**Hand-over after the cabinet customer's visit**

They need a cable entry brush strip for the roof and floor openings of their 19-inch network cabinets. Installers push finished cables through. The bristles must close again, keep dust out and slow the air that bypasses the fans. Volume is 60,000 a year, packed with cabinets and sold as spares.

**The cabinet, which we can't change**
- Steel sheet, 1 to 2 mm thick, with an opening of 340 x 65 mm.
- Two 4.5 mm holes, 185 mm apart and centred on the opening, 15 mm back from one long edge. Each may be 1 mm out of place. There are no other fixing points.
- Free flat space on the upper face: 400 mm along the opening, 30 mm behind the drilled edge and 10 mm past the far edge. The fitted strip may stand up to 12 mm high; there is free room above and behind it while it is being changed. The underside can be reached with hand tools, but nothing fitted may stand more than 3 mm below the sheet.

**What it must do**
- Pass a 6 mm cable with a 12 mm wide plug at under 10 N.
- Let the bristles bend 60 degrees either way and spring back.
- Survive a 20 N snag in any direction, anywhere along the strip.
- Leak at most a quarter of what the open hole leaks at 10 Pa.
- Come off with hand tools while the cables stay in place and the cabinet runs.
- Weigh under 150 g with its fixings, the limit for the accessory bag.
- Work indoors from -10 to 60 C. Black to match the cabinet, fixings excepted. No fire or ingress rating is asked for.

**Who makes it**
A general cabinet-accessory firm: injection moulding, sheet punching and folding, turning, milling, drilling, sawing, welding, roll forming, wire work, presses, painting and anodising. Its suppliers cover castings, extrusions, coil, wire, plastics, filament, rubber and standard fasteners.

The designer's answer:

**What the opening and the snag ask for**

The curtain must span 65 mm from one bolted edge and overlap the far edge. The hard load is the 20 N snag. At a strip end it acts 85 mm outside the nearest screw, because the screws are only 185 mm apart. Passing a cable is a light load, but it recurs at any point between root and tip.

**Decisions**

1. **One brush across the whole opening.** Two opposed 33 mm brushes would be stiffer. The far one has no fixing holes, so arms round the opening would have to carry it. That closes a frame round the cables, and the strip could no longer come off with them in place. A single comb, open at its tips, can.

2. **A continuous row of filament, not tufts.** Tufts 3 mm across at 5 mm pitch in a drilled bar leave 2 mm gaps at the root. I fold filament round a core wire and clamp it in a steel channel, which gives an unbroken row.

3. **Bristle length 68 mm from the holder's mouth.** With the mouth at the near edge, the tips overlap the far edge by 3 mm. That absorbs the 1 mm error of the holes. The holder is 355 mm long, 7.5 mm past the opening at each end. The fill is 349 mm long at its root, and its last bristles lean out 2.5 degrees to reach the holder's ends.

4. **Black nylon (PA6), 0.2 mm.** The curtain's middle leaves the holder 3.85 mm above the sheet, so the bristles must sag to meet the far edge. Sag is 2ρgL⁴/(Ed²). With L = 69 mm from the clamp and E = 3 GPa this gives about 4 mm: the lower rows rest on the sheet, and the top row ends about 1 mm above it. At 0.3 mm they would sag only 1.9 mm, and the curtain's middle would end 2 mm above the sheet.

5. **9,000 bristles in six rows.** They stand 0.233 mm apart in each row, so they cover the opening 6 x 0.2 / 0.233 = 5 times over. A 12 mm plug meets about 310. Bent 20 mm at the tip, each takes 3EIδ/L³ = 0.00004 N. Bent 10 mm at only 20 mm from the clamp, each takes about 0.0009 N, or 0.3 N together.

6. **A backing that tightens under pull.** It is 0.75 mm galvanised steel DX51D, with walls closed 20 degrees inward.
   - Three layers, 0.54 mm when loose, are squeezed to 0.46 mm round the wire.
   - Six rows, 1.05 mm when loose, leave through a 0.92 mm neck.
   - The 2 mm wire can't follow them. A pull only draws it harder into the taper.
   - The last 2.5 mm at each end carry no filament. Over the last 1 mm the walls are pinched 0.04 mm into the wire and shut to 0.1 mm, less than one filament, so nothing walks out lengthwise.

7. **An extruded holder.** It is an h-section in aluminium 6063-T6: a channel whose wall on the sheet runs on as a 1.2 mm flange, 25 mm wide overall. Folded from 0.8 mm steel it would need a doubled wall, about 48 mm of strip: 48 x 0.8 x 355 mm at 7.85 g/cm³ is 107 g, and the strip would weigh 173 g. The volume uses 21 km of profile a year, which justifies a die.

8. **The channel is also the beam.** The flange alone has a second moment of 25 x 1.2³/12 = 3.6 mm⁴; the whole section has about 360. Lifted by 20 N, an end rises 20 x 85² x 270 / (3 x 70,000 x 360) = 0.5 mm, plus roughly as much from twist. In the section through the screw hole, simple bending gives about 25 MPa on the channel's outer wall. Skew bending raises that to about 30 MPa. Twist bends the flange at the screw: even 20 N x 15 mm on only 10 mm of it gives 300 / (10 x 1.2²/6) = 125 MPa. The alloy yields at about 170 MPa.

9. **Lips that trap the brush.** The backing is 4.7 mm wide near its base and the holder's mouth is 3.4 mm, so the brush enters only from an end. It slides with 0.6 mm of play at the walls and 0.35 mm between the lips. Both lips are then crimped over 12 mm at each end. Their sloping faces lie on the backing's walls and wedge its base against the web. Over the pinched ends they close further, which makes a stop each way.

   A 20 N pull towards the tips loads each lip with 20 / (2 sin 20°) = 29 N. At the shallow flute in the mounting face, where the wall is 1.0 mm thick, the moment is 27 N x 4.3 mm + 10 N x 1.8 mm = 134 N·mm. If one 12 mm crimp takes it all, the stress is 134 / (12 x 1.0²/6) = 67 MPa, well below those 170 MPa.

10. **Holes of 7.5 mm on M4 screws.** This gives the bare screw 1.75 mm of movement each way. The nut's 10 mm flange covers the bore up to 1.25 mm off centre, more than the cabinet's 1 mm error. Wafer heads, 1.6 mm high, go below the sheet, where room is short. The nuts go on top, behind the channel.

    With the nuts off, plain screws would drop out of the sheet, from a roof into live equipment. So a 3.5 x 1 mm O-ring is rolled down each screw onto the sheet before the strip goes on. Stretched on the thread it is 5.9 mm wide and 0.95 mm high. It overlaps the 4.5 mm hole by at least 0.45 mm all round, and lies lower than the 1.2 mm flange, so the nut still clamps the holder. In the bore it has 0.8 mm to spare each way; with the screw's 0.25 mm of play in the sheet that makes 1.05 mm for the cabinet's 1 mm error. If the drilling jig's own error takes more than the 0.05 mm left, the soft ring gives: the bare screw has 2 mm. It grips the thread with roughly 1 N, and a screw weighs 0.016 N.

**Making each piece**

- **Holder:** extruded, sawn, drilled in a jig, deburred on both faces and anodised black. The die wants even walls, rounded corners and a shallow channel; this one is 6.5 mm deep behind a 3.4 mm mouth. Crimping follows anodising, because the brush must already be inside.
- **Backing channel:** rolled from slit coil, about 13 mm wide, into an open trough, then closed on the fill. Left bare, its edges would show as two bright lines, 0.75 mm wide, along the mouth. So the strip is painted black after slitting, edges included. The main bends stretch the paint by 0.375 / 1.475 = 25%, but they lie hidden in the holder; the edges that show stay straight. Rolling asks for one thickness throughout and a symmetric section. The main bends have 1.1 mm inside radius.
- **Core wire:** galvanised mild steel in a stock diameter, straightened from coil and cut to the backing's 354 mm.

**Bought parts**

- Black nylon filament, 0.2 x 155 mm, in cut hanks, trimmed after folding.
- Two M4 x 10 wafer head screws with cross recess, zinc plated.
- Two smooth M4 flange nuts, zinc plated.
- Two O-rings, 3.5 x 1 mm, EPDM, to hold the screws in the sheet.

**Assembly**

1. Roll the backing into an open trough.
2. Spread filament across it and press it down with the wire.
3. Close the walls on the fill.
4. Comb, trim the tips, shear to length, comb the ends bare and pinch them.
5. Slide the brush into the anodised holder from one end and centre it.
6. Crimp both lips at each end.
7. Paint the brush's two ends black, backing and wire; no filament reaches them.
8. Pack with the loose screws, nuts and O-rings.

**Check against the brief**

| Target | Verdict |
|---|---|
| 60,000 a year | Processes suit it. Laying, folding and trimming filament needs a brush line, which the shop's list doesn't include. Question to the buyer before release: may the brush come finished from a strip brush maker, or will the firm set up a line? |
| Opening and hole pattern | Met: 3 mm nominal overlap at the far edge, less 1 mm of hole error and 1.05 mm of play, leaves 0.95 mm; 185 mm pitch |
| Space above the sheet | Met: 355 of 400 mm long, 25 of 30 mm behind the edge, 3 of 10 mm past the far one; the screw tip stands 9 of 12 mm high on 1 mm sheet |
| 3 mm below | Met: 1.6 mm |
| Plug under 10 N | To be tested: bending takes about 0.3 N at 20 mm from the clamp, friction is unknown |
| 60 degrees and back | To be tested, especially after long bending near the holder |
| 20 N snag | To be tested: the holder and its lips stand it by calculation, but the grip on single filaments and the crimped stops aren't worked out |
| Quarter of the open leak | To be tested: estimated 7 l/s at 12 Pa without any gap at the tips, against a limit of about 13 l/s at 10 Pa. Gaps under lifted tips and at the short ends, up to 5 mm x 470 mm, could add 0.6 x 0.00235 m² x 4.1 m/s = 6 l/s, which leaves no margin. If the sample confirms that, the fill needs a fourth layer of filament, and the backing and the holder's mouth must be widened to take it |
| Dust kept out | Not shown: the bristles cover the opening 5 times over, but the slots at its short ends must be closed first, then a dust test can follow |
| Removal with cables in place | Met: hold the screws from below, undo two nuts, lift the strip off and draw the comb away. The O-rings keep the screws in the sheet |
| Under 150 g | Met: 113 g with fixings |
| -10 to 60 C | To be tested for bristle recovery |
| Black | To be tested: holder, bristles and painted backing are black, and the brush's ends are painted after crimping, but whether the paint on the backing's edges survives the rolls isn't known. The model shows the wire's ends without their paint |

**Trade-offs and open points**

- Pressure from below can lift the tips by an estimated 5 mm, so this isn't a seal for a pressurised raised floor. About 10 Pa is enough for that, so it also bears on the leak limit, which stays open.
- At the opening's short ends a tapering slot, about 3 mm high at the holder, stays under the curtain. This isn't solved: a foam strip on the sheet under each end of the curtain could close it, but it isn't in the model yet, and the buyer must say whether it may be stuck there.
- The anodic film crazes finely at the crimps.
- The brush can't be renewed apart from its holder.
- Filament gauge and count rest on calculation, so a sample comes before the bulk order.

design.py (build123d, millimetres) builds the pieces and their assembly, and ends with product, the parts list, where each made piece names the folder of its shop programs. Its other words: bodies: what moves as one, the first standing still; joins: how the copies of a body hold; joints: a tree, each at 0 in the pose drawn; flexible: thin and springy; order: each copy with the way it comes from, and how far; show: about six seconds of the product at work; stands: false if it is held, hung or bolted down; mounted: what a wall, door or bench holds; set: formed after fitting; beside: lies by the product; flexes: a piece that bends as the hinge; part_of: the larger machine; yearly: how many are made in a year; spec: the ratings, loads, sizes and flows of such a product; tools: tool points with their payload.

FILE: design.py
"""Cable entry brush strip for a network cabinet, lying with its mounting face up."""
from math import atan, cos, degrees, radians, sin, tan
from random import Random

from build123d import *


# Holder: an extruded h-section. y runs from its mouth to the flange's free edge.
LENGTH = 355
WIDTH = 25
WALL = 1.2
CHANNEL_HEIGHT = 7.7  # takes a size 4 strip brush backing with 0.6 of play
CHANNEL_DEPTH = 7.7
LIP_FACE = (1.7, 3)  # from and to: each lip lies flat on a sloping wall of the backing
LIP_ROOT = 3.5
EDGE_R = 0.4
CORNER_R = 0.8
FLUTE_WIDTH = 4.5  # along the mounting face, over the web
FLUTE_DEPTH = 0.2
FLUTE_AT = 6  # from the mouth
HOLE_D = 7.5  # oversize on M4; the nut's flange covers it up to 1.25 off centre
HOLE_DEBURR_D = 7.9  # on both faces
HOLE_PITCH = 185  # the cabinet's own pattern, no rack standard
HOLE_FROM_EDGE = 10
CRIMP = 0.4  # near the ends both lips are pressed in, and wedge the backing's base against the web
CRIMP_LOCK = 0.75  # and further behind its pinched ends, so that it can't slide
CRIMP_LENGTH = 12
CRIMP_RUN_OUT = 5
BITE = 0.04  # of each lip into the backing, and of its pinched ends into the wire

# Backing: a size 4 strip brush channel, drawn about the core wire's axis
STRIP = 0.75
BACKING_SET_BACK = 0.5  # keeps its sheared ends inside the holder
BEND_R = 1.1
CLOSE = 20  # degrees that each wall is closed on the fill, after springback
SQUEEZE = 0.15  # share of its thickness that the fill loses between the wire and the closed backing
PINCH = 13  # degrees at the two ends, which are pressed round the bare wire and shut to less than a filament
PINCH_R = 0.7
PINCH_LENGTH = 1
PINCH_RUN_OUT = 1.5
WIRE_D = 2  # wider than the closed neck

# Bristle fill: bought filament, folded round the wire
TRIM = 68  # free length from the holder's mouth, as trimmed
BRISTLE_D = 0.2  # fine enough to close round a cable, stiff enough to span the opening
LAYERS = 3  # of filament round the wire; each gives two rows of bristles
ROW_PITCH = 0.17  # before the squeeze, where each row nests in the next
ROW_FAN = 0.35  # degrees from row to row, fanning out from the neck
SCATTER = 0.15  # degrees that a bristle strays either way from its row
SPLAY = 2.5  # degrees that the last bristles lean out, to the holder's ends
SWELL = 0.3  # length past the neck over which the fill regains its thickness
ROOT_DEPTH = 0.04  # of a bristle in the fold
BUNCHES = 25  # the fill is one unbroken row, drawn as like lengths side by side
BRISTLES_IN_ROW = 60  # of one bunch
CABLE_BEND = 60  # degrees from root to tip that the bristles give way, to either side
CABLES_AT = (6, 13, 20)  # the bunches that cables are pushed through

# Wafer head screw M4 x 10 and flange nut M4, ISO metric coarse
THREAD_D = 4
THREAD_PITCH = 0.7
SCREW_LENGTH = 10
SCREW_CHAMFER = 0.5
HEAD_D = 9.4
HEAD_HEIGHT = 1.6
HEAD_RIM = 0.8
HEAD_DOME_R = 12
RECESS_D = 4.2  # cross recess
RECESS_WIDTH = 1
RECESS_DEPTH = 2.2
RECESS_SLOPE = 60
NUT_FLATS = 7
NUT_HEIGHT = 4.6
NUT_CROWN_D = 6.6
NUT_FLANGE_D = 10
NUT_RIM = 0.8
NUT_SLOPE_HEIGHT = 0.7
NUT_LEAD_IN = 0.2

# O-ring that keeps each screw in the sheet when its nut is off; it lies inside the holder's bore
RING_D = 3.5  # inside, before it is stretched onto the thread
RING_SECTION = 1  # lower than the flange, so that the nut clamps the holder

STANDING_SCREW_AT = (65.5, -87.5)
LYING_SCREW_AT = (81, -97)
LYING_SCREW_TURN = 8
UPRIGHT_NUT_AT = (51, -99)
UPRIGHT_NUT_TURN = -10
UPTURNED_NUT_AT = (65.5, -113)
UPTURNED_NUT_TURN = 15
FIRST_RING_AT = (66, -100)
SECOND_RING_AT = (79, -114)

HOLES = [(side * HOLE_PITCH / 2, WIDTH - HOLE_FROM_EDGE, CHANNEL_HEIGHT) for side in (-1, 1)]
BACKING_LENGTH = LENGTH - 2 * BACKING_SET_BACK
FILL_LENGTH = BACKING_LENGTH - 2 * (PINCH_LENGTH + PINCH_RUN_OUT)
BUNCH_WIDTH = FILL_LENGTH / BUNCHES
ROWS = 2 * LAYERS
FOLD = (1 - SQUEEZE) * (BRISTLE_D + (LAYERS - 1) * ROW_PITCH)  # thickness of the squeezed fill
FOLD_R = WIRE_D / 2 + FOLD  # from the wire's axis to the backing's base, and to each of its walls
NECK = (FOLD_R - FOLD * cos(radians(CLOSE))) / sin(radians(CLOSE))  # from the wire's axis to where the walls end, two folds apart
WEB_Y = CHANNEL_DEPTH - WALL
WIRE_Y = WEB_Y - STRIP - FOLD_R
WIRE_Z = CHANNEL_HEIGHT / 2
SCREW_TILT = atan((HEAD_D - THREAD_D) / 2 / (SCREW_LENGTH - SCREW_CHAMFER))
ON_FLOOR = (Align.CENTER, Align.CENTER, Align.MIN)


def wall_height(y, close, distance):
    """Height at y of a wall that is closed by an angle, and passes the wire's axis at a distance."""
    return (distance + y * sin(radians(close))) / cos(radians(close))


def holder_section(crimp=0):
    outer, inner = CHANNEL_HEIGHT / 2, CHANNEL_HEIGHT / 2 - WALL
    lip = [(y, wall_height(y - WIRE_Y, CLOSE, FOLD_R + STRIP - BITE) + CRIMP * (1 - y / WEB_Y), EDGE_R) for y in LIP_FACE]
    jaw = [(WEB_Y, outer, 0), (0, outer, CORNER_R), (0, inner, EDGE_R), *lip, (LIP_ROOT, inner, EDGE_R), (WEB_Y, inner, EDGE_R)]
    upper = [(y, z - crimp * (1 - y / WEB_Y), r) for y, z, r in jaw]  # y, z from the mouth's middle, radius
    lower = [(y, -z, r) for y, z, r in upper[:0:-1]]
    corners = [(CHANNEL_DEPTH, -outer, CORNER_R), (CHANNEL_DEPTH, inner, CORNER_R), (WIDTH, inner, EDGE_R), (WIDTH, outer, EDGE_R),
               *upper, *lower]
    flute_r = FLUTE_WIDTH**2 / (8 * FLUTE_DEPTH) + FLUTE_DEPTH / 2
    with BuildSketch() as section:
        with BuildLine():
            FilletPolyline([(y, WIRE_Z + z) for y, z, r in corners], radius=[r for y, z, r in corners], close=True)
        make_face()
        with Locations((FLUTE_AT, CHANNEL_HEIGHT - FLUTE_DEPTH + flute_r)):
            Circle(flute_r, mode=Mode.SUBTRACT)
    return section.sketch


def make_holder(crimp=CRIMP, lock=CRIMP_LOCK):
    end = [(LENGTH / 2 - CRIMP_LENGTH - CRIMP_RUN_OUT, 0), (LENGTH / 2 - CRIMP_LENGTH, crimp),
           (FILL_LENGTH / 2, crimp), (FILL_LENGTH / 2 + PINCH_RUN_OUT, lock), (LENGTH / 2, lock)]
    with BuildPart() as holder:
        for x, pressed in sorted(end + [(-x, pressed) for x, pressed in end]):
            with BuildSketch(Plane.YZ.offset(x)):
                add(holder_section(pressed))
        loft(ruled=True)
        with Locations(*HOLES), Locations(Pos(), Location((0, 0, -WALL), (180, 0, 0))):
            CounterSinkHole(HOLE_D / 2, HOLE_DEBURR_D / 2, WALL, counter_sink_angle=90)
    return holder.part


def half_base(close, radius, distance):
    """Half the flat base of a trough whose base and walls all pass the wire's axis at one distance."""
    return wall_height(distance - radius, close, distance - radius)


def to_wall(close, radius, base):
    """Length of strip from the middle of the base to the foot of a wall."""
    return base + radians(90 + close) * (radius + STRIP / 2)


# States of the backing: closing angle, inside radius, half of the flat base, and the base's distance from the wire's axis
HALF_BASE = half_base(CLOSE, BEND_R, FOLD_R)
OPEN = (0, BEND_R, HALF_BASE, FOLD_R)
CLOSED = (CLOSE, BEND_R, HALF_BASE, FOLD_R)
PINCHED = (PINCH, PINCH_R, half_base(PINCH, PINCH_R, WIRE_D / 2 - BITE), WIRE_D / 2 - BITE)
HALF_STRIP = to_wall(CLOSE, BEND_R, HALF_BASE) + (HALF_BASE + BEND_R * cos(radians(CLOSE)) - FOLD) / sin(radians(CLOSE))


def backing_section(close, radius, base, distance):
    with BuildSketch() as section:
        with BuildLine():
            edges = []
            for skin in (0, STRIP):
                flat = Line((distance + skin, 0), (distance + skin, base))
                bend = JernArc(flat @ 1, flat % 1, radius + skin, 90 + close)
                edges.append(PolarLine(bend @ 1, HALF_STRIP - to_wall(close, radius, base), 180 + close) @ 1)
            Line(*edges)
            mirror(about=Plane.XZ)
        make_face()
    return section.sketch


def make_backing_channel(middle=CLOSED, ends=PINCHED):
    end = [(FILL_LENGTH / 2, middle), (FILL_LENGTH / 2 + PINCH_RUN_OUT, ends), (BACKING_LENGTH / 2, ends)]
    with BuildPart() as backing:
        for x, state in sorted(end + [(-x, state) for x, state in end]):
            with BuildSketch(Plane.YZ.offset(x)):
                add(backing_section(*state))
        loft(ruled=True)
    return backing.part


def make_core_wire():
    with BuildPart() as wire:
        with BuildSketch(Plane.YZ):
            Circle(WIRE_D / 2)
        extrude(amount=BACKING_LENGTH / 2, both=True)
    return wire.part


def teardrop(radius, *front):
    """A skin of the fold: round the wire, then along the backing's closed walls to the front points."""
    with BuildSketch() as skin:
        with BuildLine():
            back = CenterArc((0, 0), radius, 0, 90 + CLOSE)
            Polyline(back @ 1, *front)
            mirror(about=Plane.XZ)
        make_face()
    return skin.sketch


def make_bristles(splay=0):
    pitch, stray = BUNCH_WIDTH / BRISTLES_IN_ROW, Random(0)
    root_y, half_stack = ROOT_DEPTH - NECK - SWELL, (BRISTLE_D + (ROWS - 1) * ROW_PITCH) / 2 + ROOT_DEPTH
    with BuildPart() as bristles:
        with BuildSketch(Plane.YZ):  # the squeezed layers of filament round the wire, as one band
            add(teardrop(FOLD_R, (-NECK, FOLD), (-NECK - SWELL, half_stack), (-NECK - SWELL, 0)))
            add(teardrop(WIRE_D / 2, (-WIRE_D / 2 / sin(radians(CLOSE)), 0)), mode=Mode.SUBTRACT)
        extrude(amount=BUNCH_WIDTH / 2, both=True)
        places = []
        for row in range(ROWS):
            level = row - (ROWS - 1) / 2
            for n in range(BRISTLES_IN_ROW):
                x = (n + 0.5 + (-1) ** row / 4) * pitch
                places.append(Location((x - BUNCH_WIDTH / 2, root_y, level * ROW_PITCH), (0, 0, splay * x / BUNCH_WIDTH))
                              * Rot(90 - level * ROW_FAN + stray.uniform(-SCATTER, SCATTER), 0, 0))
        with Locations(*places):
            Cylinder(BRISTLE_D / 2, TRIM + WIRE_Y + root_y, align=ON_FLOOR)
    return bristles.part


def make_end_bristles():
    return make_bristles(SPLAY)


def make_screw():
    r = THREAD_D / 2
    with BuildPart() as screw:
        with BuildSketch(Plane.XZ):
            with BuildLine():
                Polyline((RECESS_D / 2, HEAD_HEIGHT), (0, HEAD_HEIGHT), (0, -SCREW_LENGTH), (r - SCREW_CHAMFER, -SCREW_LENGTH),
                         (r, SCREW_CHAMFER - SCREW_LENGTH), (r, 0), (HEAD_D / 2, 0), (HEAD_D / 2, HEAD_RIM))
                RadiusArc((HEAD_D / 2, HEAD_RIM), (RECESS_D / 2, HEAD_HEIGHT), -HEAD_DOME_R)
            make_face()
        revolve()
        for plane in (Plane.XZ, Plane.YZ):
            with BuildSketch(plane), Locations((0, HEAD_HEIGHT)):
                Trapezoid(RECESS_D, RECESS_DEPTH, RECESS_SLOPE, rotation=180, align=(Align.CENTER, Align.MIN))
            extrude(amount=RECESS_WIDTH / 2, both=True, mode=Mode.SUBTRACT)
    return screw.part


def make_flange_nut():
    with BuildPart() as nut:
        with BuildSketch():
            RegularPolygon(NUT_FLATS / 2, 6, major_radius=False)
        extrude(amount=NUT_HEIGHT)
        Cone(NUT_CROWN_D / 2 + NUT_HEIGHT / tan(radians(30)), NUT_CROWN_D / 2, NUT_HEIGHT, align=ON_FLOOR, mode=Mode.INTERSECT)
        Cylinder(NUT_FLANGE_D / 2, NUT_RIM, align=ON_FLOOR)
        with Locations((0, 0, NUT_RIM)):
            Cone(NUT_FLANGE_D / 2, NUT_FLATS / 2, NUT_SLOPE_HEIGHT, align=ON_FLOOR)
        Hole(THREAD_D / 2)
        chamfer(nut.edges(Select.LAST).filter_by(GeomType.CIRCLE), NUT_LEAD_IN)
    return nut.part


def make_rubber_ring():
    with BuildPart() as ring:
        Torus((RING_D + RING_SECTION) / 2, RING_SECTION / 2)
    return ring.part


if __name__ == "__main__":
    brush = Location((0, WIRE_Y, WIRE_Z))
    lying = Rot(0, 0, LYING_SCREW_TURN) * Rot(degrees(SCREW_TILT) - 90, 0, 0)
    first, *between, last = [brush * place for place in GridLocations(BUNCH_WIDTH, 0, BUNCHES, 1)]
    bristles, end_bristles, screw, nut = make_bristles(), make_end_bristles(), make_screw(), make_flange_nut()
    ring = make_rubber_ring()
    assembly = Compound(children=[
        Location((0, 0, 0)) * make_holder(),  # Holder-1
        brush * make_backing_channel(),  # Backing channel-1
        brush * make_core_wire(),  # Core wire-1
        first * Rot(0, 180, 0) * end_bristles,  # End bristles-1
        *[place * bristles for place in between],  # Bristles
        last * end_bristles,  # End bristles-2
        Location((*STANDING_SCREW_AT, HEAD_HEIGHT), (180, 0, 0)) * screw,  # Screw-1
        Location((*LYING_SCREW_AT, HEAD_D / 2 * cos(SCREW_TILT))) * lying * screw,  # Screw-2
        Location((*UPRIGHT_NUT_AT, 0), (0, 0, UPRIGHT_NUT_TURN)) * nut,  # Flange nut-1
        Location((*UPTURNED_NUT_AT, NUT_HEIGHT), (180, 0, UPTURNED_NUT_TURN)) * nut,  # Flange nut-2
        Location((*FIRST_RING_AT, RING_SECTION / 2)) * ring,  # Rubber ring-1
        Location((*SECOND_RING_AT, RING_SECTION / 2)) * ring,  # Rubber ring-2
    ])

FILL = ["End bristles-1", *[f"Bristles-{n}" for n in range(1, BUNCHES - 1)], "End bristles-2"]
FILAMENT = {"bought": f"black nylon brush filament {BRISTLE_D} x 155, straight, in cut hanks, trimmed level once folded",
            "material": "PA6", "finish": "black plastic", "flexible": True}
FASTENERS = ["Screw-1", "Screw-2", "Flange nut-1", "Flange nut-2", "Rubber ring-1", "Rubber ring-2"]
product = {
    "name": "Cable entry brush strip for a network cabinet",
    "yearly": 60000,
    "pieces": {
        "Holder": {"folder": "holder", "material": "aluminium 6063-T6", "finish": "black anodised aluminium", "set": True},
        # its strip is painted after slitting, edges included
        "Backing channel": {"folder": "backing_channel", "material": "galvanised steel DX51D", "finish": "black painted steel", "set": True},
        # soft drawn mild steel wire, bought galvanised in the coil; its ends are painted with the backing's, after crimping
        "Core wire": {"folder": "core_wire", "material": "galvanised steel DX51D", "finish": "zinc steel"},
        "Bristles": FILAMENT,
        "End bristles": FILAMENT,
        "Screw": {"bought": "wafer head screw M4 x 10, cross recess, zinc plated", "material": "steel, class 4.8",
                  "finish": "zinc steel", "grams": 1.6,
                  "threads": [{"male": True, "d": THREAD_D, "pitch": THREAD_PITCH, "from": [0, 0, 0], "to": [0, 0, -SCREW_LENGTH]}]},
        "Flange nut": {"bought": "flange nut M4, smooth, class 8, zinc plated", "material": "steel, class 8",
                       "finish": "zinc steel", "grams": 1.5,
                       "threads": [{"male": False, "d": THREAD_D, "pitch": THREAD_PITCH, "from": [0, 0, 0], "to": [0, 0, NUT_HEIGHT]}]},
        "Rubber ring": {"bought": f"O-ring {RING_D} x {RING_SECTION}, EPDM", "material": "EPDM rubber",
                        "finish": "black rubber", "grams": 0.013, "flexible": True},
    },
    "bodies": {"strip": ["Holder-1", "Backing channel-1", "Core wire-1"], **{f"bunch {n}": [bunch] for n, bunch in enumerate(FILL, 1)}},
    "joins": [["Holder-1", "Backing channel-1", "crimp"],
              ["Backing channel-1", "Core wire-1", "crimp"],
              *[[bunch, "Backing channel-1", "crimp"] for bunch in FILL],
              # the fill is folded round the wire, and the backing's crimp presses the two together
              *[[bunch, "Core wire-1", "crimp"] for bunch in FILL]],
    # each bristle bends by itself, along its length and sideways too, and springs back
    "joints": [{"name": f"give {n}", "type": "hinge", "on": "strip", "moves": f"bunch {n}", "flexes": bunch,
                "at": [(n - (BUNCHES + 1) / 2) * BUNCH_WIDTH, WIRE_Y - NECK, WIRE_Z], "axis": [-1, 0, 0], "range": [-CABLE_BEND, CABLE_BEND]}
               for n, bunch in enumerate(FILL, 1)],
    "show": [{"move": {f"give {n - 1}": angle / 4, f"give {n}": angle, f"give {n + 1}": angle / 4}, "seconds": 1}
             for n in CABLES_AT for angle in (CABLE_BEND, 0)],
    "order": [
        # On the brush line, trough and wire run from their coils: the wire folds the filament into the trough, rolls close it,
        # a cutter trims the tips, and one shear cuts all to length. The ends are then combed bare and pinched
        {"group": "brush", "steps": [
            {"put": ["Backing channel-1"]},
            *[{"put": [bunch], "from": [0, -1, 0], "travel": 10} for bunch in FILL],
            {"put": ["Core wire-1"], "from": [0, -1, 0], "travel": TRIM + 10}]},
        {"put": ["Holder-1"]},
        {"put": ["@brush"], "from": [1, 0, 0], "travel": LENGTH + 5},
        {"put": FASTENERS, "from": [0, 0, 1], "travel": 20}],
    "beside": FASTENERS,
    "part_of": "network cabinet",
    "stands": False,
    "mounted": ["Holder-1"],
    "spec": {
        "size": [LENGTH, None, None],
        "grams": 113,
        "mates": [["Holder-1", f"holes {HOLE_PITCH}"], ["Screw-1", "M4"], ["Flange nut-1", "M4"]],
        "swap": {"pull": [0, 0, -1], "grip": "Holder-1", "tools": True, "undo": ["Screw-1", "Screw-2"]},
        "loads": [{"on": "Backing channel-1", "newtons": 20, "way": way} for way in ([1, 0, 0], [0, -1, 0], [0, 0, -1])],
    },
}
